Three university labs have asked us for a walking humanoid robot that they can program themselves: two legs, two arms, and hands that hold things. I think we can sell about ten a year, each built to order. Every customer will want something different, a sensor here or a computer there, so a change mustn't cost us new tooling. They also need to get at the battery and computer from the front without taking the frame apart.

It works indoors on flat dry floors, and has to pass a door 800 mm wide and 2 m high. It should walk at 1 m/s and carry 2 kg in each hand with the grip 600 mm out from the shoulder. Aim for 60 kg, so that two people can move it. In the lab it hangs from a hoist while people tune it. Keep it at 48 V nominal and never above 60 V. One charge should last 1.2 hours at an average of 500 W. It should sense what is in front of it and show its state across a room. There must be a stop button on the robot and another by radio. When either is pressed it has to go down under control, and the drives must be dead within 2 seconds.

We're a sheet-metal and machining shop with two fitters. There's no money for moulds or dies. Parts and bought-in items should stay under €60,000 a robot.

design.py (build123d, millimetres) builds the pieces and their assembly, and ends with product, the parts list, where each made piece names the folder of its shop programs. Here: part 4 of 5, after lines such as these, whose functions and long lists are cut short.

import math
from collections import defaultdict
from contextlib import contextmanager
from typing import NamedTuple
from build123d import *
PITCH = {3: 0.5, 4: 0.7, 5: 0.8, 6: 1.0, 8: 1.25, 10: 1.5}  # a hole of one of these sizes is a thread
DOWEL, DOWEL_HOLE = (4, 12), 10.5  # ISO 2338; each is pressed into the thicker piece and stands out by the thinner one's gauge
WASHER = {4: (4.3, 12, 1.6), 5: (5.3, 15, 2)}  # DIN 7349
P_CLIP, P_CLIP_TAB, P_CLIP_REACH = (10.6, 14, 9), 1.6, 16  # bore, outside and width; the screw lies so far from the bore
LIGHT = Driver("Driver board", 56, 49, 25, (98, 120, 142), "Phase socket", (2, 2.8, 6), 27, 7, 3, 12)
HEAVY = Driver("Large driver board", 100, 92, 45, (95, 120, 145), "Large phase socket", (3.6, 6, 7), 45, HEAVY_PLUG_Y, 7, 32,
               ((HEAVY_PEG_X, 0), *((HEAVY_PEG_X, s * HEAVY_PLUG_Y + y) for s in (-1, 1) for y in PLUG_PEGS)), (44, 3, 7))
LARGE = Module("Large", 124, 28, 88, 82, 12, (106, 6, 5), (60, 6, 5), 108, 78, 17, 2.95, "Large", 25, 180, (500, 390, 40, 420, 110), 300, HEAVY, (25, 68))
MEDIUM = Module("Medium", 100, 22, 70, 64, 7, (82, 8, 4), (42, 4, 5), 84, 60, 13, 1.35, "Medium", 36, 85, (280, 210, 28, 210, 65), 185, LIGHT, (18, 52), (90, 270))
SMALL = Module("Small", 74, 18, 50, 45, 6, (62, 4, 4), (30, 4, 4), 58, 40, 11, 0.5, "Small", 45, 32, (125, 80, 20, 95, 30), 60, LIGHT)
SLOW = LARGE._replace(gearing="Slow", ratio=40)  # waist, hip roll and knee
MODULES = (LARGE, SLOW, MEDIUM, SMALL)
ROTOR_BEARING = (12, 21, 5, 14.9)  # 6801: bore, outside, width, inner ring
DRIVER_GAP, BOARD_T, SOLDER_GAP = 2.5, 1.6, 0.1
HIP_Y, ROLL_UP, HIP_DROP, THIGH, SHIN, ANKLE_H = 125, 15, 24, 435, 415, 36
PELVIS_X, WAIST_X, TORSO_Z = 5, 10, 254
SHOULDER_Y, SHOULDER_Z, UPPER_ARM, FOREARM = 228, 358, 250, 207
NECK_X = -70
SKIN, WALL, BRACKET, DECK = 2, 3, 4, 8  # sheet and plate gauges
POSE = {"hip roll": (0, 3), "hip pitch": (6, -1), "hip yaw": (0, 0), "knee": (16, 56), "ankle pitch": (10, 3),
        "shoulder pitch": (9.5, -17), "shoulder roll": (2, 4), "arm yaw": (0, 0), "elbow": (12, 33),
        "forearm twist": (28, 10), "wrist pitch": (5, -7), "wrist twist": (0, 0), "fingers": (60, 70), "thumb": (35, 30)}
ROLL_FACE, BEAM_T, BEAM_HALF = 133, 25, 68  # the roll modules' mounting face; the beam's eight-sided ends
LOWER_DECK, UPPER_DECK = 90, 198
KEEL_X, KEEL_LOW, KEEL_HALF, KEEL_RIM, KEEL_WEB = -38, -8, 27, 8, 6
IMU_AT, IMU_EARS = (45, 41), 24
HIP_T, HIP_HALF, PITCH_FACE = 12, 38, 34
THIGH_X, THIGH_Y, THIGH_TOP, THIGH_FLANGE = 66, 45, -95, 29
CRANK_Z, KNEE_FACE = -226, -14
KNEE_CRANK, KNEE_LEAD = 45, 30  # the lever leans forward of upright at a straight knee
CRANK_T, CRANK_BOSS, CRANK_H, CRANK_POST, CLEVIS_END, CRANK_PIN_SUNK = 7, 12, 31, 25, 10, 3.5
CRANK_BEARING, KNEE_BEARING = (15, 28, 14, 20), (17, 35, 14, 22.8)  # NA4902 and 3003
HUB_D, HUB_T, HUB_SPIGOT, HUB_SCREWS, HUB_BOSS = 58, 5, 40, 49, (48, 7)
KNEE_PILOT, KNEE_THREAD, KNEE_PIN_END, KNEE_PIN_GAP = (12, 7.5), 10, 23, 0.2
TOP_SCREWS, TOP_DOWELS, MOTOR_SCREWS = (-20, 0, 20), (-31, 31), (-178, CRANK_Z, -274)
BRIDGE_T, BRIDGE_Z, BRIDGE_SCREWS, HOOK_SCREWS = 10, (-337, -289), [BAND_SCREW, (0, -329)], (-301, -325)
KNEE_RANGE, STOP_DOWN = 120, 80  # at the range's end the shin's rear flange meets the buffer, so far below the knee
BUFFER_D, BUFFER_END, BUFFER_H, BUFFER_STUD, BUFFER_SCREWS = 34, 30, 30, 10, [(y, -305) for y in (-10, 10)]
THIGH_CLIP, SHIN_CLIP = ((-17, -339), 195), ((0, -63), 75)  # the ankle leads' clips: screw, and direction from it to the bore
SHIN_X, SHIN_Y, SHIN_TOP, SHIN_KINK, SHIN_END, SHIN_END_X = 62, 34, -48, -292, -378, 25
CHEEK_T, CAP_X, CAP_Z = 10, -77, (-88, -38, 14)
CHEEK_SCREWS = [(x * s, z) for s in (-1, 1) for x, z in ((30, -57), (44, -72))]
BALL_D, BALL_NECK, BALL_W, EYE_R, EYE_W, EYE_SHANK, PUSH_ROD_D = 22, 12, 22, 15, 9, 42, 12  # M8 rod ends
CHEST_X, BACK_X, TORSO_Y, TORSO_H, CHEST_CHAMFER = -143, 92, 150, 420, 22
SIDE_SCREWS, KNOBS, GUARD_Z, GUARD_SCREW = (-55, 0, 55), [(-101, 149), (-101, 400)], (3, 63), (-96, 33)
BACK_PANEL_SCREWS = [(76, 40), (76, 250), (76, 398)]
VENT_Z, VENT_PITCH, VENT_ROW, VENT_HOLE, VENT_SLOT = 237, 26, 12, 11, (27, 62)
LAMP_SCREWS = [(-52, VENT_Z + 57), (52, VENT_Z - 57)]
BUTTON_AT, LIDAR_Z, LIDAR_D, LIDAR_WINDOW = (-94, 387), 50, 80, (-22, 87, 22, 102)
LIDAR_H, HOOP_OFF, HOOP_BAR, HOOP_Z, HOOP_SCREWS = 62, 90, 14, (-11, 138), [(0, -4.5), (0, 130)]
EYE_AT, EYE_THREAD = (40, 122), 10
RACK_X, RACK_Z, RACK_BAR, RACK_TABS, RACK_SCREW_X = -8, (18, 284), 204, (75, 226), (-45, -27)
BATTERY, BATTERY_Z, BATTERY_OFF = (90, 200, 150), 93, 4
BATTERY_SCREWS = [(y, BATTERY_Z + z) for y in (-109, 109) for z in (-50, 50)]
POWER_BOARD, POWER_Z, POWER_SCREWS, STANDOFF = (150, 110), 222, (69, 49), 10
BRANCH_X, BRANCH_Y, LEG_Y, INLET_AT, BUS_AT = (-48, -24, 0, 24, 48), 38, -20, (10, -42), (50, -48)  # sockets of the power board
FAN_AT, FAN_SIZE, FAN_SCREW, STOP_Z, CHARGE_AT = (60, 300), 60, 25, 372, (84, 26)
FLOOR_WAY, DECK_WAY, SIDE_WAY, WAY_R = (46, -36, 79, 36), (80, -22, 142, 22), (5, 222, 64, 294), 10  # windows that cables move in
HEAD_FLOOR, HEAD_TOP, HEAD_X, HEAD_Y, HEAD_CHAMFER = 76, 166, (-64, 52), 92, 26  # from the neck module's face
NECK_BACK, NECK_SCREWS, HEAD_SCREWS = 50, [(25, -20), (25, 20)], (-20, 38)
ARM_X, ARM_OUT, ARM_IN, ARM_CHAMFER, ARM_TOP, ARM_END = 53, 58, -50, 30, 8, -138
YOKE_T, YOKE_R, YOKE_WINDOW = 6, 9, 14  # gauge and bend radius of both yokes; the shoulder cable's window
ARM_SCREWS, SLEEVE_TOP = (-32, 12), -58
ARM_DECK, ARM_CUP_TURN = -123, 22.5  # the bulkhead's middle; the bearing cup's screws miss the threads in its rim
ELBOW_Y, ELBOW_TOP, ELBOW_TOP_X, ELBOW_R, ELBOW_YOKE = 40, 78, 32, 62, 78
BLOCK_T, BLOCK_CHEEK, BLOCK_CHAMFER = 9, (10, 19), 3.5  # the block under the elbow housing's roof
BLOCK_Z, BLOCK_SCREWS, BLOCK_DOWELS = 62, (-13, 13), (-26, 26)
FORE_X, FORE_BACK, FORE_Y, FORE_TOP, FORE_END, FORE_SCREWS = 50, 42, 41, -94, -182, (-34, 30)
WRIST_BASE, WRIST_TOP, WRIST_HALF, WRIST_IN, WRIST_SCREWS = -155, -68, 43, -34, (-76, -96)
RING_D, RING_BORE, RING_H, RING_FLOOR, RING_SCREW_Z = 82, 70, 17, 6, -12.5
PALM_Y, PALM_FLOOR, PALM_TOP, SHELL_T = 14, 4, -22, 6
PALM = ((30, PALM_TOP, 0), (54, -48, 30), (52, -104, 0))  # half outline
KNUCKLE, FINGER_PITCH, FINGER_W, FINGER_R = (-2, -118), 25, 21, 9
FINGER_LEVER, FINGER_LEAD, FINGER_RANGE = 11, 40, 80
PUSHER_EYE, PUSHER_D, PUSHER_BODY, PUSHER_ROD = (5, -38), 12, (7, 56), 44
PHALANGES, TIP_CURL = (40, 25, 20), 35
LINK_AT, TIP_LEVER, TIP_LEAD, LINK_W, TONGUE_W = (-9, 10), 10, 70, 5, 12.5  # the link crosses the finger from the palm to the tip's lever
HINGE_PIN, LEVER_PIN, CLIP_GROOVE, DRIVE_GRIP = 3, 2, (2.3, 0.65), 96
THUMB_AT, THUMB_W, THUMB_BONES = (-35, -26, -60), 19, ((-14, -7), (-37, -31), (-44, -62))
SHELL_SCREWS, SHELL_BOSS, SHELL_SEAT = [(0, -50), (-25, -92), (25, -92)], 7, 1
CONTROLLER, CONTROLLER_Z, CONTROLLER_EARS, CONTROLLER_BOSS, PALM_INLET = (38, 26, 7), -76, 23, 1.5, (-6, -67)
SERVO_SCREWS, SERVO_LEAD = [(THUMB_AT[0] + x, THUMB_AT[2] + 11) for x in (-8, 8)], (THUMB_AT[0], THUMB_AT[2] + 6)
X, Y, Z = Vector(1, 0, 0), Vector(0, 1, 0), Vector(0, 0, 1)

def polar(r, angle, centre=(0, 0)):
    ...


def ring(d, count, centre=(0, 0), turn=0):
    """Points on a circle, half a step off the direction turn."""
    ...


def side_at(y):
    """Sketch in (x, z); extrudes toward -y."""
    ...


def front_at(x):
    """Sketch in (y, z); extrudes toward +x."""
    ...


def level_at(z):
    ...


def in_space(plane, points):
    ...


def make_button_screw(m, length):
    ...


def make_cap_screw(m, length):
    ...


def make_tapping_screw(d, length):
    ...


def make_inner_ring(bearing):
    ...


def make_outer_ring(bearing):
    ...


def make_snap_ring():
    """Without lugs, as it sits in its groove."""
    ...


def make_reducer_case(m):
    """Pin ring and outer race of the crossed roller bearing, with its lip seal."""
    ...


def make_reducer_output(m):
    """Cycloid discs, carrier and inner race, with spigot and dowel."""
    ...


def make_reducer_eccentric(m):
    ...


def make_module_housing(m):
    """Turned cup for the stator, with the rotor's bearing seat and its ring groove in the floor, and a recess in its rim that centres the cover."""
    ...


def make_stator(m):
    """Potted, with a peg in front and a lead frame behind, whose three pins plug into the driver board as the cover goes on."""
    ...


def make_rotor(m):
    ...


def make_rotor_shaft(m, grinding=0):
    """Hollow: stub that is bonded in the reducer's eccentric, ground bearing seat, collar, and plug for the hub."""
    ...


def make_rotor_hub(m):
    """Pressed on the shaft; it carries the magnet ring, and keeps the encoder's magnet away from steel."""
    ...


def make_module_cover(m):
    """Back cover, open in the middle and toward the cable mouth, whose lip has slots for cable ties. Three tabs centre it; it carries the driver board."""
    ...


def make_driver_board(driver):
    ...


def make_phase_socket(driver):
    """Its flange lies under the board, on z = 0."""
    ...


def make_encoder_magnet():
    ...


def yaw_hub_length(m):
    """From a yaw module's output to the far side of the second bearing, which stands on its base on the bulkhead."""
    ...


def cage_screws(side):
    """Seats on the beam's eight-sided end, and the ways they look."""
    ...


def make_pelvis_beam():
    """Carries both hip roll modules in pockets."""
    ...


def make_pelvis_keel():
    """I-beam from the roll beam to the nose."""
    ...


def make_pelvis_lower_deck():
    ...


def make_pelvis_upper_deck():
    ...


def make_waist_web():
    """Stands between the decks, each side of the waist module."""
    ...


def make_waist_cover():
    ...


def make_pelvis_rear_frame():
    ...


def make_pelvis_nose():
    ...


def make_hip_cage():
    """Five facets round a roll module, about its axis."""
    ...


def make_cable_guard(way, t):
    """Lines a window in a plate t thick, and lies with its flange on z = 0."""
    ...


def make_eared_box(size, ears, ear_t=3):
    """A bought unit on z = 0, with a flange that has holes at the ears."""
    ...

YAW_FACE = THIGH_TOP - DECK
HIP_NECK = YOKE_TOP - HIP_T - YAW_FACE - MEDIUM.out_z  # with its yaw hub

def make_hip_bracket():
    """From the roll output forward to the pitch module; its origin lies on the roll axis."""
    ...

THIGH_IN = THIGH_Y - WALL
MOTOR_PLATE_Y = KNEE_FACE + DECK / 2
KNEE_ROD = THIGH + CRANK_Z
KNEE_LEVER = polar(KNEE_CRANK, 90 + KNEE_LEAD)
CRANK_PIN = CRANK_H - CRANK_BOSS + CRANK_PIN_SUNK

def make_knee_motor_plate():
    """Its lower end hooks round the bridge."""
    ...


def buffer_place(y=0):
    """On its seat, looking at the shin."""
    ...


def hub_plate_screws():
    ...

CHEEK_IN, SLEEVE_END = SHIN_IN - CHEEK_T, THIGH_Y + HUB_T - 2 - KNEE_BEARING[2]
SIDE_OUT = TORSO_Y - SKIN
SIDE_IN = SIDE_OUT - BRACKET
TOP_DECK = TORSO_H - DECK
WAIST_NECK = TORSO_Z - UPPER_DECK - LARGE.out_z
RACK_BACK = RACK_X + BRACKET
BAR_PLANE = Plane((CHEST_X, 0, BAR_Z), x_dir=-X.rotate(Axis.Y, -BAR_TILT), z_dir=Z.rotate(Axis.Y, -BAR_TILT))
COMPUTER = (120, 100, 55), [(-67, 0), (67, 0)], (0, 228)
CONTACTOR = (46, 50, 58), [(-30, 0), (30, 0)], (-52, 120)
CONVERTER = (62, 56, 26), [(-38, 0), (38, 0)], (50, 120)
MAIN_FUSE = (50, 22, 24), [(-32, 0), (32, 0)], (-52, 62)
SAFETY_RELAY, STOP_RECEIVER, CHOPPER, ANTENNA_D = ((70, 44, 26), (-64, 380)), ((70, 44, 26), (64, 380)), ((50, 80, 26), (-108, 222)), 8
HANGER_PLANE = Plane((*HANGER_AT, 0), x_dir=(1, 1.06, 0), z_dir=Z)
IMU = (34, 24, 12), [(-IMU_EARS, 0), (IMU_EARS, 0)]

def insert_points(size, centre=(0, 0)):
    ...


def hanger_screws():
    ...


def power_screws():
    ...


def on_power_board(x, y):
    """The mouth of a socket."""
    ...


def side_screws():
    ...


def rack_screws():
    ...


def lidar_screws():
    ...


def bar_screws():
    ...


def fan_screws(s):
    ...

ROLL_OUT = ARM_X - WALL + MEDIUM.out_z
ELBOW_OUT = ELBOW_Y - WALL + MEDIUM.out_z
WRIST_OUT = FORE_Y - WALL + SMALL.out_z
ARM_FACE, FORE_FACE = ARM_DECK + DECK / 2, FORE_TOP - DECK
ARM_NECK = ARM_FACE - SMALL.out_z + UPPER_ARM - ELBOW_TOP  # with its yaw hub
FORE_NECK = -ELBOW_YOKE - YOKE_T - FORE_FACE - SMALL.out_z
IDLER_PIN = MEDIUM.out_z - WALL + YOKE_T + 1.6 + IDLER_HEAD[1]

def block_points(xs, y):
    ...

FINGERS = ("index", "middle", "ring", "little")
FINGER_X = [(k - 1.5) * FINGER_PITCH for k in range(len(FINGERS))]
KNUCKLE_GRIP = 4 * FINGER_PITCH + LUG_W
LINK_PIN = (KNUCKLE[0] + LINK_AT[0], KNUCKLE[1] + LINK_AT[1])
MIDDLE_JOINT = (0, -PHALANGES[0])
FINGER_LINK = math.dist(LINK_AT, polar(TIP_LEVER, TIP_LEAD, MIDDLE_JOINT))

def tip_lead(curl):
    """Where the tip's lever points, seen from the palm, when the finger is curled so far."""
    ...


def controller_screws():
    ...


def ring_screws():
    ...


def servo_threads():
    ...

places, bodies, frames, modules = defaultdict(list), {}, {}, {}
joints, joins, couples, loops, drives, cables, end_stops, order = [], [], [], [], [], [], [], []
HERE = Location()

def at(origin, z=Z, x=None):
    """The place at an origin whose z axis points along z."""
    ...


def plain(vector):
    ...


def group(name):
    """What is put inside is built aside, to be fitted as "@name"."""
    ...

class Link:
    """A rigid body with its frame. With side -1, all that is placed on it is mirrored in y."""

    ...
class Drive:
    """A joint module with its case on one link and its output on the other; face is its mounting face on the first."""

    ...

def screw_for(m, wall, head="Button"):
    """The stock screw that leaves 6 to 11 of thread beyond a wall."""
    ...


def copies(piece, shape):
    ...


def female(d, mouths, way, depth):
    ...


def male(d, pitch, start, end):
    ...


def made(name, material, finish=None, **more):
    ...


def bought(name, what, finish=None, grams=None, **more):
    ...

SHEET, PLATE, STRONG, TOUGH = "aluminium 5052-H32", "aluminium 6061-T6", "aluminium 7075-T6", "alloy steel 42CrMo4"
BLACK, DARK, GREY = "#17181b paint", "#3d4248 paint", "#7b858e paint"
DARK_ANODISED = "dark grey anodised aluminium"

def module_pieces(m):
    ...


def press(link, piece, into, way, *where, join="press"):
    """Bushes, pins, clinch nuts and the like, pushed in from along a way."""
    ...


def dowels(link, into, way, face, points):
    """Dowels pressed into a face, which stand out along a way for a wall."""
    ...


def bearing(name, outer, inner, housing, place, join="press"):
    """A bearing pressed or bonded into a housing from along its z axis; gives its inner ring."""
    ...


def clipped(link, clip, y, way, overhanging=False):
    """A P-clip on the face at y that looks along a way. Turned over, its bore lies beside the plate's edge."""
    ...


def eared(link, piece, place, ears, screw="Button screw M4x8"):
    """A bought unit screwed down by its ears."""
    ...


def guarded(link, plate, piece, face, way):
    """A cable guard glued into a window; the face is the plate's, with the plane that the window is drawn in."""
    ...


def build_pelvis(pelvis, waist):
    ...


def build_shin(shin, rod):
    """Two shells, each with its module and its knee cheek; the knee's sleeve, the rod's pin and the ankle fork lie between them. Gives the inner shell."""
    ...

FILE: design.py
def build_leg(yoke):
    """From the hip yoke down."""
    n, bend, channels = yoke.called, POSE["knee"][yoke.side < 0], []
    thigh = yoke.axis("hip yaw", "thigh", (0, 0, 0), Z, (-45, 45))
    shin = thigh.axis("knee", "shin", (0, 0, -THIGH), -Y, (0, KNEE_RANGE))
    crank = thigh.hinge(n("knee crank"), n("knee crank"), (0, 0, CRANK_Z), -Y, pose=bend)
    rod = crank.hinge(n("knee rod"), n("knee rod"), (KNEE_LEVER[0], 0, KNEE_LEVER[1]), Y, pose=bend)
    rod.close(shin, (0, 0, -KNEE_ROD), axis=rod.way(Y))
    striker = build_shin(shin, rod)
    with group(n("knee drive")) as drive:
        thigh.put("Knee motor plate", place=Pos(0, MOTOR_PLATE_Y, 0))
        clipped(thigh, THIGH_CLIP, KNEE_FACE, -Y, overhanging=True)
        knee = Drive(SLOW, n("knee crank"), 450, thigh, crank, at((0, KNEE_FACE, CRANK_Z), Y, X), at((0, KNEE_FACE, 0), Y, (-KNEE_LEVER[0], 0, -KNEE_LEVER[1])), {"joint": n("knee")})
        knee.mount(DECK)
        face = knee.output.within(Pos(0, 0, LARGE.out_z))
        with group(n("knee crank")) as arm:
            stub = press(face, "Crank stub", face.put("Knee crank"), Z * 2, HERE)[0]
        face.fit(arm, Z * 20)
        knee.couple(CRANK_T)
        thigh.put("Thigh bridge", X * 30, place=thigh.either(Z))
        thigh.screws("Button screw M4x16", X, *((BRIDGE_T / 2, MOTOR_PLATE_Y, z) for z in HOOK_SCREWS))
        thigh.put("Buffer seat", X * 70, place=Pos(0, MOTOR_PLATE_Y, 0))
        thigh.screws("Button screw M4x16", -X, *((-BRIDGE_T / 2, MOTOR_PLATE_Y + y, z) for y, z in BUFFER_SCREWS))
        seat = buffer_place(MOTOR_PLATE_Y)
        end_stops.append({"joint": n("knee"), "at": KNEE_RANGE - bend, "between": [striker, thigh.put("Knee buffer", seat.z_dir * 20, place=seat.location)]})
    thigh.fit(drive, (X + Z) * 70)
    face.screws("Crank pin", Z, (-KNEE_CRANK, 0, CRANK_H - CRANK_PIN), travel=40)
    with group(n("hub plate")) as outboard:
        plate = thigh.put("Knee hub plate", place=thigh.either(Z))
        joins.append([stub, bearing("Crank bearing", thigh, crank, plate, at((0, THIGH_IN - DECK + CRANK_BEARING[2], CRANK_Z), -Y)), "press"])
    thigh.fit(outboard, Y * 30)
    with group(n("thigh top")) as top:
        bulkhead = thigh.put("Thigh top")
        for s in (-1, 1):
            dowels(thigh, bulkhead, X * s, front_at(s * (THIGH_X - WALL)), [(y, THIGH_TOP - DECK / 2) for y in TOP_DOWELS])
        yaw = Drive(MEDIUM, n("hip yaw"), 315, thigh, yoke, at((0, 0, YAW_FACE), Z, -Y), Pos(0, 0, YAW_FACE))
        yaw.case.fit(yaw.group, -Z * 100)
        yaw.steady("Hip yaw hub", screw_for(4, DECK + 2 * BRACKET))
    thigh.fit(top, Z * 30)
    for s, piece in ((-1, "Thigh frame"), (1, "Thigh rear")):
        channels.append(thigh.put(thigh.handed(piece), X * s * 150))
        thigh.screws("Button screw M5x12", X * s, *((s * THIGH_X, y, THIGH_TOP - DECK / 2) for y in TOP_SCREWS))
        thigh.screws("Button screw M4x10", X * s, *((s * THIGH_X, MOTOR_PLATE_Y, z) for z in MOTOR_SCREWS))
    thigh.screws("Button screw M4x10", Y, *in_space(side_at(THIGH_Y), hub_plate_screws()))
    thigh.put("Thigh band", -X * 90)
    shin.put("Knee cap", -X * 70)
    for s in (-1, 1):
        shin.screws("Button screw M5x12", Y * s, *in_space(side_at(s * (SHIN_Y + WALL)), CHEEK_SCREWS[:2]))
        for (x, z), band in zip(BRIDGE_SCREWS, (SKIN, 0)):
            thigh.screws(f"Button screw M5x{25 if s > 0 else 16}", Y * s, (x, s * (THIGH_Y + band), z), travel=30)
        wall = thigh.within(at((0, s * THIGH_Y, -THIGH), Y * s, X))
        with group(n(f"knee hub {s + 2}")) as hub:
            seat = wall.put("Knee hub")
            bearing("Knee bearing", wall, shin, seat, Pos(0, 0, HUB_T - 2 - KNEE_BEARING[2]))
        wall.fit(hub, Z * 20)
        joins.append([seat, channels[0], "glue"])  # retaining compound fills the play of the cut hole
        wall.screws("Countersunk screw M3x8", Z, *in_space(level_at(HUB_T), ring(HUB_SCREWS, 4)))
        shin.screws("Knee pin", Y * s, (0, s * (SLEEVE_END + KNEE_PIN_GAP), 0), travel=50)
    yaw.neck("Hip neck", yaw_hub_length(MEDIUM))
    yoke.put("Hip yoke", Z * 30, place=yoke.either(Z))
    yaw.couple(HIP_NECK + HIP_T)


def build_hip(pelvis):
    n = pelvis.called
    hip = pelvis.axis("hip roll", "hip", (0, HIP_Y, ROLL_UP), X, (-45, 45))
    yoke = hip.axis("hip pitch", "hip yoke", (0, 0, -HIP_DROP), Y, (-40, 120))
    roll = Drive(SLOW, n("hip roll"), 230, pelvis, hip, at((ROLL_FACE, HIP_Y, ROLL_UP), -X, -Y), at((ROLL_FACE, 0, 0), -X, -Y))
    roll.mount(DECK)
    pelvis.put("Hip cage", X * 100, place=Pos(0, HIP_Y, ROLL_UP) * pelvis.either(X))
    for seat, way in cage_screws(1):
        pelvis.screws("Button screw M4x10", way, seat + way * SKIN)
    hip.put(hip.handed("Hip bracket"), -X * 220)
    roll.couple(HIP_T)
    pitch = Drive(LARGE, n("hip pitch"), 720, hip, yoke, at((0, PITCH_FACE, -HIP_DROP), Y, X), at((0, PITCH_FACE, 0), Y, Z))
    pitch.mount(DECK, -Z * 16, -X * 160)
    with group(n("leg")) as leg:
        build_leg(yoke)
    yoke.fit(leg, Y * 200)
    pitch.couple(HIP_T)


def build_hand(hand):
    """Each finger has a micro linear drive in the palm and a link that curls its tip; the thumb has a servo on the palm."""
    n, curl = hand.called, POSE["fingers"][hand.side < 0]
    palm = hand.put(hand.handed("Palm"))
    thumb = hand.axis("thumb", "thumb", THUMB_AT, Z, (0, 120))
    joints[-1]["after"] = {n(f"{name} finger"): -curl for name in FINGERS}  # it swings across the palm when the fingers are open
    servo = hand.place("Thumb servo", Pos(THUMB_AT) * hand.either(Z)), thumb.place("Thumb servo output")
    hand.fit(servo, -Y * 30)
    hand.screws("Cap screw M3x8", Y, *in_space(side_at(PALM_FLOOR - PALM_Y), SERVO_SCREWS), travel=35)
    thumb.put("Thumb", -Z * 20)
    thumb.screws("Cap screw M3x10", -Z, (0, 0, -9))
    drives.append({"joint": n("thumb"), "by": list(servo), "rated": 0.4, "peak": 1, "speed": 300, "brake": False})
    hand.put("Hand controller", Y * 30, place=at((0, PALM_FLOOR - PALM_Y, CONTROLLER_Z), Y, X))
    hand.screws("Board screw", Y, *in_space(side_at(PALM_FLOOR + 3 - PALM_Y), controller_screws()), travel=30)
    pin, lead = polar(FINGER_LEVER, FINGER_LEAD - curl, KNUCKLE), tip_lead(curl)
    pull = polar(TIP_LEVER, lead, polar(PHALANGES[0], -90 - curl, KNUCKLE))
    reach = [math.dist(PUSHER_EYE, polar(FINGER_LEVER, FINGER_LEAD - q, KNUCKLE)) for q in (0, curl, FINGER_RANGE)]
    for x, name in zip(FINGER_X, FINGERS):
        finger = hand.hinge(n(f"{name} finger"), n(f"{name} finger"), (x, *KNUCKLE), -X, (0, FINGER_RANGE), curl)
        tip = finger.hinge(n(f"{name} tip"), n(f"{name} tip"), (0, *MIDDLE_JOINT), -X, pose=TIP_LEAD - lead - curl)
        link, case = (hand.hinge(n(joint), n(body), (x, *a), X, pose=math.degrees(math.atan2(b[0] - a[0], a[1] - b[1])))
                      for joint, body, a, b in ((f"{name} link", f"{name} link", LINK_PIN, pull), (f"{name} drive eye", f"{name} drive", PUSHER_EYE, pin)))
        rod = case.joint("slide", n(f"{name} drive stroke"), n(f"{name} drive rod"), Pos(0, 0, -reach[1]), -Z, [round(reach[0] - reach[1], 2), round(reach[2] - reach[1], 2)])
        rod.close(finger, (0, 0, 0), axis=rod.way(X))
        link.close(tip, (0, 0, -FINGER_LINK), axis=link.way(X))
        with group(n(f"{name} finger")) as digit:
            bone = finger.put("Finger", place=finger.either(Z))
            with group(n(f"{name} tip")) as end:
                outer = tip.put("Finger tip", place=tip.either(Z))
                link.put("Finger link", Z * 20)
                press(tip, "Link pin", outer, X, at((-6, *polar(TIP_LEVER, TIP_LEAD)), X))
            finger.fit(end, -Y * 40)
            press(finger, "Joint pin", bone, X * 1.5, at((-10, *MIDDLE_JOINT), X))
            pusher = case.place("Finger drive"), rod.place("Finger drive rod")
            case.fit(pusher, Z * 20)
            press(finger, "Finger pin", bone, X * 1.5, at((-8, *polar(FINGER_LEVER, FINGER_LEAD)), X))
        hand.fit(digit, Y * 12, -Z * 110)
        drives.append({"joint": n(f"{name} finger"), "by": list(pusher), "rated": 0.5, "peak": 0.85, "speed": 90, "brake": False})
    for piece, grip, p in (("Knuckle pin", KNUCKLE_GRIP, KNUCKLE), ("Knuckle pin", KNUCKLE_GRIP, LINK_PIN), ("Drive pin", DRIVE_GRIP, PUSHER_EYE)):
        shaft = hand.put(piece, X * 120, place=at((grip / 2, *p), -X))
        press(hand, "Pin clip", shaft, -Y / 2, at((-grip / 2, *p), -X, Y), join="clamp")
    hand.put("Hand shell", Y * 20, place=hand.either(Z))
    hand.screws("Tapping screw 2.9x13", -Y, *in_space(side_at(SHELL_SEAT), SHELL_SCREWS), travel=40)
    return palm


def build_forearm(yoke):
    """From the elbow yoke down. Gives that yoke, and the hand's tool point."""
    n = yoke.called
    forearm = yoke.axis("forearm twist", "forearm", (0, 0, 0), Z, (-90, 90))
    wrist = forearm.axis("wrist pitch", "wrist", (0, 0, -FOREARM), Y, (-60, 60))
    hand = wrist.axis("wrist twist", "hand", (0, 0, WRIST_BASE - SMALL.out_z), Z, (-90, 90))
    forearm.put(forearm.handed("Forearm frame"))
    pitch = Drive(SMALL, n("wrist pitch"), 460, forearm, wrist, at((0, FORE_Y - WALL, -FOREARM), Y, -X), at((0, FORE_Y - WALL, 0), Y, Z))
    pitch.mount(WALL, -Z * 10, -Y * 100)
    with group(n("forearm top")) as top:
        forearm.put("Forearm bulkhead")
        twist = Drive(SMALL, n("forearm twist"), 460, forearm, yoke, at((0, 0, FORE_FACE), Z, -X), Pos(0, 0, FORE_FACE))
        twist.mount(DECK)
    forearm.fit(top, Z * 80)
    for s in (-1, 1):
        forearm.screws("Button screw M4x10", Y * s, *((x, s * FORE_Y, FORE_TOP - DECK / 2) for x in FORE_SCREWS))
    twist.neck("Forearm neck")
    fork = bushed_yoke(yoke, "Elbow yoke", yoke.either(Z), at((0, -ELBOW_OUT - YOKE_T, 0), Y), Z * 20)
    twist.couple(FORE_NECK + YOKE_T, fork)
    with group(n("wrist")) as lower:
        wrist.put("Wrist bracket", place=wrist.either(Z))
        turn = Drive(SMALL, n("wrist twist"), 460, wrist, hand, at((0, 0, WRIST_BASE), -Z, Y), at((0, 0, SMALL.out_z), -Z, X))
        turn.mount(WALL)
        hand.put("Wrist ring", -Z * 20)
        turn.couple(RING_FLOOR)
        with group(n("hand")) as fist:
            palm = build_hand(hand)
        hand.fit(fist, -Z * 30)
        for way in ring_screws():
            hand.screws("Tapping screw 2.9x13", way, way * (RING_D / 2) + Z * RING_SCREW_Z)
    wrist.put("Wrist lever", Y * 20, place=wrist.either(Z))
    pitch.output.put("Wrist disc", Z * 20, place=Pos(0, 0, SMALL.out_z + DECK))
    pitch.couple(DECK + WALL)
    wrist.fit(lower, -Z * 60)
    for s in (-1, 1):
        wrist.screws("Button screw M4x10", X * s, *((s * WRIST_HALF, WRIST_OUT + DECK / 2, z) for z in WRIST_SCREWS))
    return fork, {"on": palm, "at": hand.point((0, -PALM_Y, PALM[2][1] + 10)), "payload_kg": 2}


def bushed_yoke(link, piece, place, seat, move):
    with group(link.called(piece.lower())) as bushed:
        yoke = link.put(piece, place=place)
        press(link, "Idler bush", yoke, -Plane(seat).z_dir, seat)
    link.fit(bushed, move)
    return yoke


def idler(link, wall, way):
    """The journal goes through the yoke's bush, and is screwed to the wall's clinch nut where it comes to lie."""
    link.put("Idler pin", way * 25, place=at(wall, way))
    link.screws("Button screw M6x25", way, Vector(wall) + way * IDLER_PIN, travel=30)


def build_arm(shoulder, pitch):
    n = shoulder.called
    upper = shoulder.axis("shoulder roll", "upper arm", (0, 0, 0), X, (-10, 120))
    housing = upper.axis("arm yaw", "elbow housing", (0, 0, -UPPER_ARM), Z, (-90, 90))
    yoke = housing.axis("elbow", "elbow yoke", (0, 0, 0), Y, (0, 125))
    cradle = bushed_yoke(shoulder, "Shoulder yoke", shoulder.either(X), at((-ROLL_OUT - YOKE_T, 0, 0), X), Y * 20)
    pitch.couple(YOKE_T, cradle)
    with group(n("arm")) as arm:
        press(upper, "Clinch nut M6", upper.put(upper.handed("Upper arm")), X, at((WALL - ARM_X, 0, 0), X))
        roll = Drive(MEDIUM, n("shoulder roll"), 340, upper, shoulder, at((ARM_X - WALL, 0, 0), X, -Y - Z), at((ARM_X - WALL, 0, 0), X, Y))
        roll.mount(WALL, -Z * 11, X * 120)
        with group(n("arm bulkhead")) as bulkhead:
            upper.put("Arm bulkhead", place=Pos(0, 0, ARM_DECK) * upper.either(Z))
            yaw = Drive(SMALL, n("arm yaw"), 340, upper, housing, at((0, 0, ARM_FACE), -Z, -Y), at((0, 0, ARM_FACE + UPPER_ARM), -Z, X))
            yaw.mount(DECK, head="Countersunk")
            yaw.steady("Arm yaw hub", screw_for(4, 2 * BRACKET), ARM_CUP_TURN)
        upper.fit(bulkhead, -Z * 90)
        upper.put(upper.handed("Arm sleeve"), Y * 120)
        for s in (-1, 1):
            upper.screws("Button screw M4x12", X * s, *((s * (ARM_X + SKIN), y, ARM_DECK) for y in ARM_SCREWS))
        yaw.neck("Arm neck", yaw_hub_length(SMALL))
        with group(n("elbow housing")) as box:
            press(housing, "Clinch nut M6", housing.put(housing.handed("Elbow housing")), Y, at((0, WALL - ELBOW_Y, 0), Y))
            block = housing.put("Elbow block", -Z * 47, X * 110, place=housing.either(Z))
            for s in (-1, 1):
                housing.screws("Countersunk screw M4x12", Y * s, *block_points(BLOCK_SCREWS, s * ELBOW_Y))
            press(housing, "Pull dowel", block, Y, *(at(p, -Y) for p in block_points(BLOCK_DOWELS, ELBOW_Y)))
        housing.fit(box, -Z * 20)
        yaw.couple(ARM_NECK + WALL + BLOCK_T)
        elbow = Drive(MEDIUM, n("elbow"), 340, housing, yoke, at((0, ELBOW_Y - WALL, 0), Y, X), at((0, ELBOW_Y - WALL, 0), Y, Z))
        housing.fit(elbow.group, -Y * 9.7, -Z * 130)
        elbow.fasten(WALL)
        with group(n("forearm")) as forearm:
            fork, tool = build_forearm(yoke)
        yoke.fit(forearm, Y * 3, -Z * 120)
        elbow.couple(YOKE_T, fork)
        idler(housing, (0, -ELBOW_Y, 0), -Y)
    shoulder.fit(arm, -X * 3, Y * 120)
    roll.couple(YOKE_T, cradle)
    idler(upper, (-ARM_X, 0, 0), -X)
    return tool


def panel_button(link, piece, place, nut):
    face = link.within(place)
    face.put(piece, Z * 60)
    face.put(nut, -Z * 60, place=at((0, 0, -SKIN), -Z))


def build_rack(torso):
    rack = torso.put("Electronics rack")
    press(torso, "Clinch nut M4", rack, X, *(at((RACK_BACK, *p), X) for p in BATTERY_SCREWS))
    press(torso, "Standoff", rack, -X, *(at((RACK_X, y, POWER_Z + z), X) for y, z in power_screws()))
    eared(torso, "Battery", at((RACK_X, 0, BATTERY_Z), -X, Y), [(y, z - BATTERY_Z) for y, z in BATTERY_SCREWS], "Button screw M4x10")
    eared(torso, "Computer", at((RACK_X, *COMPUTER[2]), -X, Y), COMPUTER[1])
    for piece, unit in (("Contactor", CONTACTOR), ("Converter", CONVERTER), ("Main fuse", MAIN_FUSE)):
        eared(torso, piece, at((RACK_BACK, *unit[2]), X, Y), unit[1])
    board = torso.within(at((RACK_X + STANDOFF, 0, POWER_Z), X, Y))
    board.put("Power board", Z * 30)
    board.screws("Cap screw M3x8", Z, *in_space(level_at(BOARD_T), power_screws()))


def build_head(torso):
    """On the torso's roof."""
    face = (NECK_X, 0, TORSO_H + SMALL.out_z)
    head = torso.hinge("neck", "head", face, Z, (-70, 70))
    torso.put("Torso roof")
    with group("head") as whole:
        head.put("Neck bracket")
        neck = Drive(SMALL, "neck", 460, head, torso, at((0, 0, 0), -Z, X), at(face, -Z, X))
        head.fit(neck.group, Z * 10, -X * 100)
        neck.fasten(WALL)
        head.put("Head floor", Z * 20)
        head.screws("Button screw M3x12", Z, *in_space(level_at(HEAD_FLOOR + DECK), NECK_SCREWS))
        head.put("Head frame", -X * 160)
        for s in (-1, 1):
            head.screws("Button screw M4x10", Y * s, *((x, s * HEAD_Y, HEAD_FLOOR + DECK / 2) for x in HEAD_SCREWS))
    torso.fit(whole, Z * 20)
    neck.couple(DECK)
    torso.fit([torso.place("Lifting eye", Pos(EYE_AT[0], s * EYE_AT[1], TORSO_H)) for s in (-1, 1)], Z * 30)
    torso.screws("Eye nut", -Z, *((EYE_AT[0], s * EYE_AT[1], TOP_DECK) for s in (-1, 1)))


def build_chest(torso):
    inside = front_at(CHEST_X + SKIN)
    torso.put("Chest panel")
    torso.put("Lamp", X * 90, place=at(inside.origin + Z * VENT_Z, X, Y))
    torso.screws("Button screw M4x10", -X, *in_space(front_at(CHEST_X), LAMP_SCREWS))
    torso.put("Lidar", -X * 20, place=at((CHEST_X, 0, LIDAR_Z), -X, -Y))
    torso.screws("Button screw M4x10", X, *in_space(inside, lidar_screws()))
    torso.put("Lidar hoop", -X * 80)
    torso.screws("Button screw M4x10", X, *in_space(inside, HOOP_SCREWS))
    torso.put("Lidar bar", BAR_PLANE.x_dir * 125, place=BAR_PLANE.location)
    torso.screws("Button screw M3x6", X, *in_space(inside, bar_screws()))
    panel_button(torso, "Power button", at((CHEST_X, *BUTTON_AT), -X), "Power button nut")


def build_torso(torso, waist):
    waist.neck("Waist neck")
    with group("floor") as floor:
        guarded(torso, torso.put("Torso floor"), "Floor cable guard", level_at(DECK), FLOOR_WAY)
        torso.put("Floor hanger", -Z * 20, place=HANGER_PLANE.location)
        torso.screws("Button screw M4x8", -Z, *in_space(level_at(-SKIN), hanger_screws()))
    torso.fit(floor, Z * 20)
    waist.couple(WAIST_NECK + DECK)
    sides, plates, shoulders = [Link(torso.name, torso.frame, s) for s in (1, -1)], [], []
    for side in sides:
        shoulder = side.axis("shoulder pitch", "shoulder", (0, SHOULDER_Y, SHOULDER_Z), Y, (-60, 170))
        with group(side.called("torso side")) as wall:
            plates.append(side.put("Torso side", place=Pos(0, SIDE_IN + BRACKET / 2, 0)))
            pitch = Drive(MEDIUM, side.called("shoulder pitch"), 340, side, shoulder, at((0, SIDE_IN, SHOULDER_Z), Y, X), at((0, SIDE_IN - SHOULDER_Y, 0), Y, X))
            pitch.mount(BRACKET)
        side.fit(wall, Y * 80)
        shoulders.append((shoulder, pitch))
    with group("rack") as rack:
        build_rack(torso)
    torso.fit(rack, X * 220)
    for side, plate in zip(sides, plates):
        guarded(side, plate, "Side cable guard", side_at(SIDE_IN), SIDE_WAY)
    with group("roof") as roof:
        build_head(torso)
    torso.fit(roof, Z * 40)
    with group("chest") as chest:
        build_chest(torso)
    with group("back") as back:
        torso.put("Back panel")
        for s in (-1, 1):
            torso.put("Fan", -X * 40, place=at((BACK_X - SKIN - 15, s * FAN_AT[0], FAN_AT[1]), X, Y))
            torso.screws("Button screw M4x10", X, *in_space(front_at(BACK_X), fan_screws(s)))
        for piece, (size, centre) in (("Safety relay", SAFETY_RELAY), ("Stop receiver", STOP_RECEIVER), ("Brake chopper", CHOPPER)):
            torso.put(piece, -X * 50, place=at((BACK_X - SKIN, *centre), -X, Y))
            torso.screws("Button screw M4x10", X, *in_space(front_at(BACK_X), insert_points(size, centre)))
        panel_button(torso, "Stop button", at((BACK_X, 0, STOP_Z), X), "Stop button nut")
        panel_button(torso, "Charge socket", at((BACK_X, *CHARGE_AT), X), "Charge socket nut")
    for side in sides:
        side.screws("Button screw M4x10", Y, *in_space(side_at(SIDE_OUT), side_screws()))
        side.screws("Button screw M4x8", Y, *in_space(side_at(SIDE_OUT), rack_screws()))
    torso.fit(chest, -X * 100)
    torso.fit(back, X * 80)
    for side in sides:
        side.screws("Knob", Y, *in_space(side_at(TORSO_Y), KNOBS))
        side.screws("Button screw M4x8", Y, *in_space(side_at(TORSO_Y), BACK_PANEL_SCREWS))
        side.put("Corner guard", (Y - X) * 30, place=Pos(0, 0, GUARD_SCREW[1]) * side.either(X))
        side.screws("Button screw M4x10", Y, (GUARD_SCREW[0], TORSO_Y + WALL, GUARD_SCREW[1]))
    return [build_arm(*shoulder) for shoulder in shoulders]

def build_robot():
    """Gives the hands' tool points."""
    swing, bend = math.radians(POSE["hip pitch"][0]), math.radians(POSE["knee"][0])
    pelvis = Link("pelvis", Pos(PELVIS_X, 0, THIGH * math.cos(swing) + SHIN * math.cos(swing - bend) + ANKLE_H + HIP_DROP - ROLL_UP))
    torso = pelvis.hinge("waist", "torso", (WAIST_X, 0, TORSO_Z), Z, (-70, 70))
    waist = Drive(SLOW, "waist", 230, pelvis, torso, Pos(WAIST_X, 0, UPPER_DECK), Pos(0, 0, UPPER_DECK - TORSO_Z))
    build_pelvis(pelvis, waist)
    for side in (1, -1):
        build_hip(Link(pelvis.name, pelvis.frame, side))
    return build_torso(torso, waist)


# 48 V: battery (100 A), main fuse (125 A), contactor (150 A), power board, on 16 mm2. The board feeds seven fused branches:
#   each leg 80 A (bolted fuse, four cores of 2.5 mm2 and four latched Mega-Fit pins of 23 A a pole); each arm, the waist and the brake chopper 15 A,
#   the neck 10 A (XT30, 1.5 mm2). The chopper holds the rail under 57 V.
#   The power button switches the battery's protection board, and the socket in the back panel charges through that board.
#   A chain carries power and a CAN pair from driver to driver. A leg's runs through its three large drivers. At rated torque and top speed hip roll takes
#   9.9 A, hip pitch and knee 19.3 A each, hip yaw 5.6 A and the ankle motors 9.4 A each: 73 A a leg. Hip yaw and each ankle motor (15 A peak) have a
#   branch of their own on a large driver, with a 20 A blade fuse that is changed through the cover's mouth.
#   The drivers report their supply current, and the computer shares it out: at most 75 A a leg, 12 A an arm, 10 A the waist, and 100 A in all.
#   Each driver has the three half bridges of its motor, which plugs into it: 16 A rated and 44 A peak on the large ones, 8 A and 15 A on the others.
#   Over the rotor's magnet it has a multiturn encoder that counts 46 turns without power; no joint's range takes more than 23.
#   The hand controllers end the arm chains: five cores to each finger drive (motor and position sensor), three to the thumb servo.
#   Plugs, the 120 ohm plug that ends a chain, and the ties that hold the cables to the covers' lips and the yokes are left undrawn
# 12 V, 12 A: converter, fed from the fused tap ahead of the contactor. It supplies computer, fans and safety relay; the computer supplies lamp and lidar.
# Stop circuit: both contacts of the stop button, both channels of the radio stop and the computer's watchdog go to the safety relay. Its instant contact
#   tells the computer, which sinks the robot into a crouch; 1.5 s later its delayed contacts drop the contactor, which cuts every drive.
#   No joint has a brake. When stopped, or when its supply fails, a driver shorts its motor, which damps the fall; the knees end on their buffers.
#   The contactor closes only on a reset from the radio handset, with the buttons released and the computer running.
TERMINALS = {
    **{f"battery {name}": ("torso", (RACK_X - BATTERY_OFF, y, z), X) for name, y, z in (("+", -84, 37), ("-", 36, 48), ("return", 66, 60), ("charge", 82, 42))},
    "battery switch": ("torso", (-80, -80, BATTERY_Z + BATTERY[2] / 2), Z), "charge socket": ("torso", (BACK_X - 14, *CHARGE_AT), -X),
    "fuse in +": ("torso", (RACK_BACK + MAIN_FUSE[0][2], -36, 62), X), "fuse out +": ("torso", (RACK_BACK + MAIN_FUSE[0][2], -68, 62), X),
    "fuse tap +": ("torso", (RACK_BACK + MAIN_FUSE[0][2], -58, 68), X),
    "contactor in +": ("torso", (48, -68, 95), -Z), "contactor out +": ("torso", (46, -46, 145), Z), "coil": ("torso", (44, -29, 134), Y), "coil return": ("torso", (22, -29, 134), Y),
    "inlet +": ("torso", on_power_board(-INLET_AT[0], INLET_AT[1]), X), "inlet -": ("torso", on_power_board(*INLET_AT), X), "bus": ("torso", on_power_board(*BUS_AT), X),
    "leg": ("torso", (RACK_X + STANDOFF + BOARD_T + HEAVY.plug_h, POWER_BOARD[0] / 2, POWER_Z + LEG_Y), Y), "chopper": ("torso", (BACK_X - SKIN - CHOPPER[0][2], -100, 245), -X),
    **{f"converter {name}": ("torso", (RACK_BACK + CONVERTER[0][2], CONVERTER[2][0] + y, CONVERTER[2][1] + z), X)
       for name, y, z in (("+", -20, -20), ("-", 20, -20), ("computer", 24, 20), ("right fan", 10, 20), ("left fan", -6, 20), ("stop", 2, 6), ("coil", -22, 6))},
    "computer supply": ("torso", (-24, 60, 200), Y), "computer CAN": ("torso", (-30, 60, 222), Y), "computer lamp": ("torso", (RACK_X - COMPUTER[0][2], 30, 250), -X),
    "computer lidar": ("torso", (RACK_X - COMPUTER[0][2], -20, 196), -X),
    "lamp": ("torso", (CHEST_X + SKIN + 12, 40, 280), X), "lidar": ("torso", (CHEST_X, 0, LIDAR_Z), X), "power button": ("torso", (CHEST_X + 30, *BUTTON_AT), X),
    "stop 1": ("torso", (BACK_X - 40, 0, STOP_Z + 5), -X), "stop 2": ("torso", (BACK_X - 40, 0, STOP_Z - 5), -X), "computer stop": ("torso", (-36, -40, 278), Z),
    **{f"relay {name}": ("torso", (BACK_X - SKIN - SAFETY_RELAY[0][2], y, z), -X) for name, y, z in (("1", -36, 377), ("2", -36, 367), ("radio", -54, 393), ("computer", -62, 367))},
    **{f"relay {name}": ("torso", (BACK_X - 22, y, 358), -Z) for name, y in (("supply", -36), ("coil", -44))},
    "receiver": ("torso", (BACK_X - SKIN - STOP_RECEIVER[0][2], 44, 393), -X),
    "right fan": ("torso", (BACK_X - 10, FAN_AT[0], FAN_AT[1] - FAN_SIZE / 2), -Z), "left fan": ("torso", (BACK_X - 10, -FAN_AT[0], FAN_AT[1] - FAN_SIZE / 2), -Z),
    "inertial sensor": ("pelvis", (IMU_AT[0], KEEL_WEB / 2 + IMU[0][2], IMU_AT[1]), Y),
    "hand controller": ("hand", (CONTROLLER[0] / 2, *PALM_INLET), X), "thumb port": ("hand", (-CONTROLLER[0] / 2, -5, -66), -X),
    "thumb servo": ("hand", (SERVO_LEAD[0], -PALM_Y, SERVO_LEAD[1]), Y),
}
TRUNK_ROUTES = [  # from, to, diameter, and the points on each link
    ("battery +", "fuse in +", 7, {"torso": [(38, -84, 37), (49, -56, 51)]}),
    ("fuse out +", "contactor in +", 7, {"torso": [(40, -68, 71)]}),
    ("contactor out +", "inlet +", 7, {"torso": [(45, -38, 166), (32, -18, 179)]}),
    ("battery -", "inlet -", 7, {"torso": [(27, 27, 65), (38, 2, 125), (38, 6, 166)]}),
    ("fuse tap +", "converter +", 3, {"torso": [(37, -47, 74), (45, 19, 92)]}),
    ("battery return", "converter -", 3, {"torso": [(29, 67, 72), (35, 69, 90)]}),
    ("converter computer", "computer supply", 5, {"torso": [(46, 93, 153), (18, 114, 178), (-16, 92, 192)]}),
    ("computer CAN", "bus", 6, {"torso": [(-14, 92, 226), (26, 88, 228), (42, 58, 192)]}),
    ("converter right fan", "right fan", 3, {"torso": [(59, 62, 171)]}),
    ("converter left fan", "left fan", 3, {"torso": [(67, 20, 161), (80, -53, 237)]}),
    ("converter stop", "relay supply", 3, {"torso": [(73, 40, 153), (80, 5, 250), (70, -26, 325)]}),
    ("relay 1", "stop 1", 3, {"torso": [(42, -30, 377), (36, -10, 377)]}),
    ("relay 2", "stop 2", 3, {"torso": [(42, -30, 367), (36, -10, 367)]}),
    ("receiver", "relay radio", 5, {"torso": [(38, 24, 393), (38, -32, 393)]}),
    ("relay computer", "computer stop", 4, {"torso": [(22, -58, 350), (-26, -44, 310)]}),
    ("relay coil", "coil", 3, {"torso": [(68, -38, 310), (74, -14, 240), (58, -8, 152)]}),
    ("coil return", "converter coil", 3, {"torso": [(28, -8, 136), (36, 17, 131)]}),
    ("chopper branch", "chopper", 5, {"torso": [(39, -23, 276), (34, -73, 277)]}),
    ("computer lamp", "lamp", 4, {"torso": [(-97, 35, 265)]}),
    ("computer lidar", "lidar", 5, {"torso": [(-96, -15, 183), (-112, -7, 150), (-117, 0, 71)]}),
    ("battery switch", "power button", 4, {"torso": [(-76, -85, 260), (-81, -93, 361)]}),
    ("charge socket", "battery charge", 5, {"torso": [(34, 83, 34)]}),
    ("waist branch", ("waist", 1), 6, {"torso": [(47, 34, 256), (64, 49, 204), (65, -6, 152), (64, 3, 79), (56, -1, -5)], "pelvis": [(118, 0, 216), (114, -3, 168), (96, 20, 141)]}),
    (("waist", 0), "inertial sensor", 4, {"pelvis": [(77, 6, 120), (65, 34, 95), (51, 39, 61)]}),
    ("neck branch", ("neck", 1), 5, {"torso": [(40, -22, 300), (18, 6, 396)], "head": [(116, 9, 18), (89, 3, 58), (50, -4, 46)]}),
]


def in_clip(clip, y, turn):
    """The middle of a P-clip's bore at y, and the heading along it."""
    (x, z), (u, w) = polar(P_CLIP_REACH, clip[1], clip[0]), polar(1, clip[1] + turn)
    return x, y, z, u, 0, w


def through_knee(lane, above, below):
    """An ankle's lead runs from clip to clip behind the rod's pin and in a loop in front of the knee's sleeve, where no edge passes."""
    upper, lower = (y + P_CLIP[1] / 2 + lane * P_CLIP[0] / 4 for y in (KNEE_FACE - P_CLIP_TAB, -CHEEK_IN))
    return {"thigh": [*above, in_clip(THIGH_CLIP, upper, 90), (-14, upper, -384)],
            "shin": [(-10, upper, 20), (-46, lower, -6), (-38, lower, -38), in_clip(SHIN_CLIP, lower, -90), *below]}


LANE = 0.15  # of a large driver's two branches, between its sockets
LIMB_ROUTES = [  # right and left; each lead has the slack for its joints' whole range, and those from the hip pitch driver loop round that axis
    ("leg", ("hip roll", 1), 11, {"torso": [(14, 130, 178), (44, 133, 141), (84, 69, 128), (66, 18, 100), (43, 19, 33)],
                                  "pelvis": [(98, 19, 231), (113, 13, 204), (127, 21, 139), (190, 6, 97), (208, 22, 53)]}),
    (("hip roll", -1), ("hip pitch", 1), 11, {"pelvis": [(191, 18, -28), (149, 13, -53)], "hip": [(94, -46, -57)]}),
    (("hip pitch", LANE), ("hip yaw", 1), 5, {"hip": [(85, -47, -29), (68, -86, -67), (-4, -80, -43)], "thigh": [(-41, -75, -68), (-25, -90, -144)]}),
    (("hip pitch", -1), ("knee crank", -1), 11, {"hip": [(104, -57, -16), (93, -106, -44), (-9, -106, -54)],
                                                 "thigh": [(-32, -101, -69), (-16, -99, -106), (92, -105, -125), (104, -89, -179)]}),
    (("knee crank", LANE), ("inner crank", 1), 5, through_knee(1, [(74, -71, -252), (46, -63, -296), (4, -61, -294), (-16, -41, -290), (-34, -27, -299)],
                                                               [(36, -10, -64), (54, 19, -93)])),
    (("knee crank", -LANE), ("outer crank", 1), 5, through_knee(-1, [(80, -77, -252), (46, -72, -297), (3, -68, -300), (-22, -44, -298), (-31, -31, -306)],
                                                                [(42, -18, -53), (55, -13, -103), (51, -8, -156), (55, -17, -191)])),
    ("arm", ("shoulder pitch", 1), 5, {"torso": [(42, 60, 282), (57, 85, 328)]}),
    (("shoulder pitch", -1), ("shoulder roll", 1), 5, {"torso": [(56, 96, 345), (58, 122, 300), (46, 148, 266), (68, 163, 230), (132, 158, 247)],
                                                      "shoulder": [(128, -64, -45), (101, -64, 5), (58, -64, 0), (32, -62, -22), (33, -62, -62)],
                                                      "upper arm": [(25, -55, -118), (-29, -57, -102), (-13, -46, -52)]}),
    (("shoulder roll", -1), ("arm yaw", 1), 5, {"upper arm": [(-4, -50, -44), (-6, -46, -65)]}),
    (("arm yaw", -1), ("elbow", 1), 5, {"upper arm": [(7, -67, -76), (14, -72, -134), (50, -81, -170)], "elbow housing": [(107, -31, 59), (68, -17, -5)]}),
    (("elbow", -1), ("forearm twist", 1), 5, {"elbow housing": [(75, -10, 16), (69, 59, -2)], "elbow yoke": [(-1, 64, -31), (-68, 52, -79)], "forearm": [(-72, 25, -166)]}),
    (("forearm twist", -1), ("wrist pitch", 1), 4, {"forearm": [(-57, -29, -146), (-74, -33, -164), (-61, -17, -193)]}),
    (("wrist pitch", -1), ("wrist twist", 1), 4, {"forearm": [(-65, -6, -212), (-79, 32, -238)], "wrist": [(-69, 89, -51), (-8, 80, -98)]}),
    (("wrist twist", -1), "hand controller", 4, {"wrist": [(24, 71, -117), (59, 42, -130), (46, -4, -142)], "hand": [(69, -51, -9), (83, -10, -60), (50, *PALM_INLET)]}),
    ("thumb port", "thumb servo", 2, {"hand": [(-31, -4, -60)]}),
]
BRANCHES = dict(zip(("left arm", "neck branch", "chopper branch", "waist branch", "right arm"), BRANCH_X))


def cable(d, start, way, end, finish="black rubber"):
    """Start and end are a link, a point and the way out of that terminal; between them lie links and points, which may be followed by a heading."""
    stops = [start[:2], *((link, p[:3]) for link, p in way), end[:2]]
    points = [Vector(link.point(p)) for link, p in stops]
    legs = [(b - a).normalized() for a, b in zip(points, points[1:])]
    headings = [start[0].way(start[2]), *(link.way(p[3:]) if p[3:] else (a + b).normalized() for (link, p), a, b in zip(way, legs, legs[1:])), end[0].way(-end[2])]
    cables.append({"d": d, "finish": finish, "through": [[link.name, plain(p), plain(h)] for (link, _), p, h in zip(stops, points, headings)]})


def way_points(route, side=1):
    """A route's points with their links; the limbs' links are named without their side."""
    names = {name: name if name in frames else f"{'right' if side > 0 else 'left'} {name}" for name in route}
    return [(Link(names[name], frames[names[name]], side), p) for name in route for p in route[name]]


def terminal(name, side=1):
    """Where a cable ends: a driver's socket (joint, side of its mouth), a branch of the power board, or one of TERMINALS."""
    word = "right" if side > 0 else "left"
    if isinstance(name, tuple):
        return (modules.get(name[0]) or modules[f"{word} {name[0]}"]).socket(name[1])
    if name in TERMINALS:
        body, point, way = TERMINALS[name]
    else:
        body, point, way = "torso", on_power_board(side * BRANCHES.get(name, BRANCHES.get(f"{word} {name}")), BRANCH_Y), X
    return *way_points({body: [Vector(point)]}, side)[0], way


def lay_cables():
    for routes, sides in ((TRUNK_ROUTES, (1,)), (LIMB_ROUTES, (1, -1))):
        for start, end, d, route in routes:
            for side in sides:
                cable(d, terminal(start, side), way_points(route, side), terminal(end, side), "red rubber" if "+" in end else "black rubber")
    for side in (1, -1):
        for x, name in zip(FINGER_X, FINGERS):
            (hand, pad), (case, back) = way_points({"hand": [(0.4 * x, -5, CONTROLLER_Z + CONTROLLER[1] / 2)], f"{name} drive": [(0, -PUSHER_D / 2, -11)]}, side)
            cable(2, (hand, pad, Z), [], (case, back, -Y * 0.6 - Z * 0.6 - X * 0.02 * x))


def dowelled():
    """Pieces whose dowel holes are reamed through both, screwed together; they are marked, and stay a set."""
    return ([["Thigh top", f"Thigh {part} {side}"] for part in ("frame", "rear") for side in ("right", "left")]
            + [[piece, f"Shin {side} shell"] for side, cheek in (("inner", "Inner knee cheek"), ("outer", "Knee cheek")) for piece in (cheek, "Ankle fork")]
            + [["Elbow block", f"Elbow housing {side}"] for side in ("right", "left")])


def pieces():
    """What is made, of what, and what is bought."""
    listed = {}
    for m in MODULES:
        listed |= module_pieces(m)
    for names, material, finish in (
        (("Waist cover", "Pelvis rear frame", "Pelvis nose", "Hip cage", "Thigh frame right", "Thigh frame left", "Thigh rear right", "Thigh rear left", "Thigh band", "Knee cap",
          "Shin outer shell", "Shin inner shell", "Chest panel", "Back panel", "Torso side", "Lidar bar", "Shoulder yoke", "Upper arm right", "Upper arm left",
          "Elbow housing right", "Elbow housing left", "Floor hanger", "Forearm frame right", "Forearm frame left", "Wrist bracket"), SHEET, None),
        (("Arm sleeve right", "Arm sleeve left"), SHEET, GREY),
        (("Elbow yoke",), SHEET, "grey anodised aluminium"),
        (("Head frame", "Neck bracket", "Electronics rack"), SHEET, DARK),
        (("Pelvis upper deck", "Thigh top", "Knee motor plate", "Knee hub plate", "Knee hub", "Hip neck", "Foot plate", "Foot rib", "Pillow block", "Arm bulkhead", "Forearm bulkhead", "Wrist ring",
          "Wrist lever", "Wrist disc", "Elbow block", "Lidar hoop", "Thigh bridge", "Buffer seat", "Yaw bearing base", "Yaw bearing cup"), PLATE, None),
        (("Pelvis beam", "Pelvis keel", "Pelvis lower deck", "Waist web", "Waist neck", "Arm neck", "Forearm neck", "Torso floor", "Torso roof", "Head floor"), PLATE, DARK_ANODISED),
        (("Hip bracket right", "Hip bracket left", "Hip yoke", "Knee crank", "Knee rod", "Knee cheek", "Inner knee cheek", "Knee sleeve", "Ankle fork", "Ankle crank",
          "Long push rod", "Short push rod", "Rod spacer", "Hip yaw hub", "Arm yaw hub"), STRONG, None),
        (("Idler pin",), "stainless steel 303", None),
        (("Ankle cross", "Knee pin", "Knee rod pin", "Crank pin", "Crank stub"), TOUGH, "zinc steel"),
        (("Corner guard", "Floor cable guard", "Deck cable guard", "Side cable guard", "Palm right", "Palm left", "Finger link"), "PA12", "#2b2d31 plastic"),
        (("Hand shell", "Finger", "Finger tip", "Thumb"), "PA12", "#c9ced3 plastic"),
        (("Sole",), "rubber NR", "black rubber"),
        (("Driver board", "Large driver board", "Power board"), "FR4", None),
    ):
        for name in names:
            listed |= made(name, material, finish)
    for name, m, start, end in (("Knee pin", KNEE_THREAD, CHEEK_T, KNEE_PIN_END), ("Crank pin", 8, 2, CRANK_H - CRANK_PIN - 0.2)):
        listed[name]["threads"] = male(m, PITCH[m], -start, -end)
    # Screws in metal, knee pins and crank pins go in with medium thread lock
    standards = {"Button": "ISO7380", "Cap": "ISO4762", "Tie": "ISO4762", "Countersunk": "ISO10642", "Tapping": "TAPPING"}
    for name in places:
        if name.split()[0] in standards:
            listed |= bought(name, f"{standards[name.split()[0]]} {name.split()[-1]}", "steel")
    for part in ("inner", "outer"):
        listed |= bought(f"Rotor bearing {part} ring", "BEARING 6801")
        for name, what in (("Knee", "double-row angular ball bearing 3003-2RS, 17 x 35 x 14, C0 6 kN"), ("Crank", "needle roller bearing NA4902-2RS-C3, 15 x 28 x 14, C0 10 kN"),
                           ("Yaw", "slim crossed roller bearing 50 x 66 x 8, full complement, sealed, C0 9.8 kN, 280 N m of tilt")):
            listed |= bought(f"{name} bearing {part} ring", what, "steel", material="bearing steel 100Cr6")
    for name, what in (("Board screw", "TAPPING 2.2x6.5"), ("Clinch nut M4", "CLINCH M4"), ("Clinch nut M6", "CLINCH M6"), ("Standoff", f"STANDOFF M3x{STANDOFF}"),
                       ("Eye nut", "ISO4032 M10"), ("Jam nut", "ISO4035 M8"), ("Dowel", f"ISO2338 {DOWEL[0]}x{DOWEL[1]}"), ("Pin clip", f"DIN6799 {CLIP_GROOVE[0]}")):
        listed |= bought(name, what)
    for name, d, length in (("Finger pin", LEVER_PIN, 16), ("Link pin", LEVER_PIN, 12), ("Joint pin", HINGE_PIN, 20)):
        listed |= bought(name, f"ISO2338 {d}x{length}")
    for m, size in WASHER.items():
        listed |= bought(f"Hard washer M{m}", "thick washer DIN 7349, {} x {} x {}, hardened to 300 HV".format(*size), "steel", material="steel C45")
    for name, grip in (("Knuckle pin", KNUCKLE_GRIP), ("Drive pin", DRIVE_GRIP)):
        listed |= bought(name, f"headed hinge pin {HINGE_PIN} x {grip:g}, grooved for a clip", "steel", material="stainless steel 304")
    for driver, amps in ((LIGHT, 20), (HEAVY, 70)):
        listed |= bought(driver.socket, f"spring contact socket for a {driver.socket_size[0]} mm pin, {amps} A", "brass", material="brass C360")
    for name, what, finish, grams, (size, _) in (
        ("Safety relay", "two-channel safety relay 12 V, with monitored reset, watchdog input, an instant contact and contacts delayed 1.5 s", "#e0b400 plastic", 130, SAFETY_RELAY),
        ("Stop receiver", "radio emergency stop receiver 12 V, two channels and reset, with antenna", "black plastic", 90, STOP_RECEIVER),
        ("Brake chopper", "brake chopper 57 V with 3 ohm resistor, 1 kW for 2 s, 50 W mean", "aluminium", 170, CHOPPER),
    ):
        listed |= bought(name, what, finish, grams, threads=female(4, in_space(Plane.XY, insert_points(size)), Z, 10))
    rod_end, pusher = "rod end M8, high misalignment, 12 kN", "micro linear actuator 12 V, lead screw, 16 mm stroke, 100 N, with position sensor"
    servo, power, stop = "servo 12 V, 1 N m, with encoder", "latching power button 19 mm with blue ring light", "emergency stop button 22 mm, 2 break contacts"
    return (listed
            | bought("Encoder magnet", "neodymium disc magnet 6 x 3, diametrally magnetised", "steel", 0.6)
            | bought("Ankle pin", "hardened and ground shaft 12 f7 x 40", "steel", material="bearing steel 100Cr6")
            | bought("Pull dowel", "hardened dowel pin with a pulling thread ISO 8735 6 x 16", "steel", material="bearing steel 100Cr6")
            | bought("Snap ring", "retaining clip for a 21 bore, snap ring SB 21", "blackened steel", material="spring steel", flexible=True)
            | bought("P-clip", "cushioned P-clip 10 mm, for M4", "black rubber", 4)
            | bought("Knee buffer", "elastomer profile damper 34 x 30 with its M6 screw, stroke 14, 48 J a stroke and 87 J in an emergency", "black rubber", 22,
                     material="TPE", threads=male(6, PITCH[6], 0, -BUFFER_STUD))
            | bought("Bush", "solid bronze bush ISO 4379 12 x 16 x 10, with graphite", "bronze", material="phosphor bronze")
            | bought("Idler bush", "flanged polymer bush ISO 3547 12 x 14 x 7", "black plastic", material="acetal (POM)")
            | bought("Rod end", rod_end, "steel", material="steel C45", threads=male(8, PITCH[8], EYE_R + 2, EYE_SHANK))
            | bought("Rod end ball", rod_end, "chrome", material="bearing steel 100Cr6")
            | bought("Finger drive", pusher, BLACK, 18) | bought("Finger drive rod", pusher, "steel", 4)
            | bought("Thumb servo", servo, "black plastic", 26, threads=female(3, servo_threads(), -Y, 6))
            | bought("Thumb servo output", servo, "steel", 4, threads=female(3, [(0, 0, -5)], Z, 8))
            | bought("Hand controller", "five-channel actuator controller, 48 V in, 12 V 3 A out, CAN", "black plastic", 12)
            | bought("Inertial sensor", "inertial measurement unit, CAN, 9 to 60 V", "#c0281e paint", 22)
            | bought("Battery", "lithium-ion battery 48 V 16 Ah, 13S4P, 100 A, with protection board, thermistor, on-off input and charge port", "black plastic", 4300)
            | bought("Computer", "embedded computer 12 V 60 W with six CAN ports", DARK, 800)
            | bought("Contactor", "DC contactor 150 A, 12 V coil, with precharge", "black plastic", 300)
            | bought("Converter", "DC converter 48 V to 12 V, 150 W, fused", "aluminium", 180)
            | bought("Main fuse", "fuse 125 A 58 V in holder, with a tap fused at 5 A", "black plastic", 45)
            | bought("Lamp", "LED panel lamp 12 V 5 W, orange", "#ff8a14 plastic", 160, threads=female(4, [(y, z - VENT_Z, 0) for y, z in LAMP_SCREWS], Z, 9))
            | bought("Lidar", "dome range sensor 12 V 6 W", "#101114 plastic", 200, threads=female(4, [(y, z - LIDAR_Z, 0) for y, z in lidar_screws()], Z, 9))
            | bought("Fan", "fan 60 x 15, 12 V 2 W, with M4 inserts", "black plastic", 35, threads=female(4, [(k * FAN_SCREW, k * FAN_SCREW, 15) for k in (-1, 1)], -Z, 15))
            | bought("Power button", power, "#4f9dff plastic", 25, threads=male(19, 1, 0, -14))
            | bought("Power button nut", "panel nut M19 x 1", "steel", threads=[male(19, 1, 0, 3)[0] | {"male": False}])
            | bought("Stop button", stop, "#d01818 plastic", 55, threads=male(22, 1, 0, -14))
            | bought("Stop button nut", "panel nut M22 x 1", "black plastic", threads=[male(22, 1, 0, 3)[0] | {"male": False}])
            | bought("Charge socket", "panel socket 16 mm, 2 poles, 60 V 7 A, with shrouded contacts", "steel", 14, threads=male(16, 1, 0, -10))
            | bought("Charge socket nut", "panel nut M16 x 1", "steel", threads=[male(16, 1, 0, 3)[0] | {"male": False}])
            | bought("Knob", "knurled thumb screw M4 x 8", "black plastic", 7, threads=male(4, PITCH[4], 0, -8))
            | bought("Lifting eye", "eye bolt DIN 580 M10", "steel", material="steel C45", threads=male(EYE_THREAD, PITCH[EYE_THREAD], 0, -17)))


if __name__ == "__main__":
    tools = build_robot()
    lay_cables()
    assembly = Compound(children=[
        *copies("Large module housing", make_module_housing(LARGE)),  # Large module housing
        *copies("Rotor bearing outer ring", make_outer_ring(ROTOR_BEARING)),  # Rotor bearing outer ring
        *copies("Rotor bearing inner ring", make_inner_ring(ROTOR_BEARING)),  # Rotor bearing inner ring
        *copies("Snap ring", make_snap_ring()),  # Snap ring
        *copies("Large stator", make_stator(LARGE)),  # Large stator
        *copies("Large rotor shaft", make_rotor_shaft(LARGE)),  # Large rotor shaft
        *copies("Large rotor hub", make_rotor_hub(LARGE)),  # Large rotor hub
        *copies("Large rotor", make_rotor(LARGE)),  # Large rotor
        *copies("Encoder magnet", make_encoder_magnet()),  # Encoder magnet
        *copies("Slow reducer case", make_reducer_case(SLOW)),  # Slow reducer case
        *copies("Slow reducer output", make_reducer_output(SLOW)),  # Slow reducer output
        *copies("Slow reducer eccentric", make_reducer_eccentric(SLOW)),  # Slow reducer eccentric
        *copies("Tie screw M3x35", make_cap_screw(3, 35)),  # Tie screw M3x35
        *copies("Large module cover", make_module_cover(LARGE)),  # Large module cover
        *copies("Large driver board", make_driver_board(HEAVY)),  # Large driver board
        *copies("Large phase socket", make_phase_socket(HEAVY)),  # Large phase socket
        *copies("Board screw", make_tapping_screw(2.2, 6.5)),  # Board screw
        *copies("Cap screw M3x10", make_cap_screw(3, 10)),  # Cap screw M3x10
        *copies("Pelvis keel", make_pelvis_keel()),  # Pelvis keel
        *copies("Inertial sensor", make_eared_box(*IMU)),  # Inertial sensor
        *copies("Button screw M4x10", make_button_screw(4, 10)),  # Button screw M4x10
        *copies("Pelvis beam", make_pelvis_beam()),  # Pelvis beam
        *copies("Button screw M5x16", make_button_screw(5, 16)),  # Button screw M5x16
        *copies("Pelvis lower deck", make_pelvis_lower_deck()),  # Pelvis lower deck
        *copies("Waist web", make_waist_web()),  # Waist web
        *copies("Pelvis nose", make_pelvis_nose()),  # Pelvis nose
        *copies("Waist cover", make_waist_cover()),  # Waist cover
        *copies("Pelvis upper deck", make_pelvis_upper_deck()),  # Pelvis upper deck
        *copies("Deck cable guard", make_cable_guard(DECK_WAY, DECK)),  # Deck cable guard
        *copies("Pelvis rear frame", make_pelvis_rear_frame()),  # Pelvis rear frame
        *copies("Hip cage", make_hip_cage()),  # Hip cage
        *copies("Hip bracket right", make_hip_bracket()),  # Hip bracket right
        *copies("Cap screw M5x20", make_cap_screw(5, 20)),  # Cap screw M5x20
        *copies("Button screw M5x20", make_button_screw(5, 20)),  # Button screw M5x20
        *copies("Large reducer case", make_reducer_case(LARGE)),  # Large reducer case
        *copies("Large reducer output", make_reducer_output(LARGE)),  # Large reducer output
        *copies("Large reducer eccentric", make_reducer_eccentric(LARGE)),  # Large reducer eccentric
        *copies("Knee motor plate", make_knee_motor_plate()),  # Knee motor plate
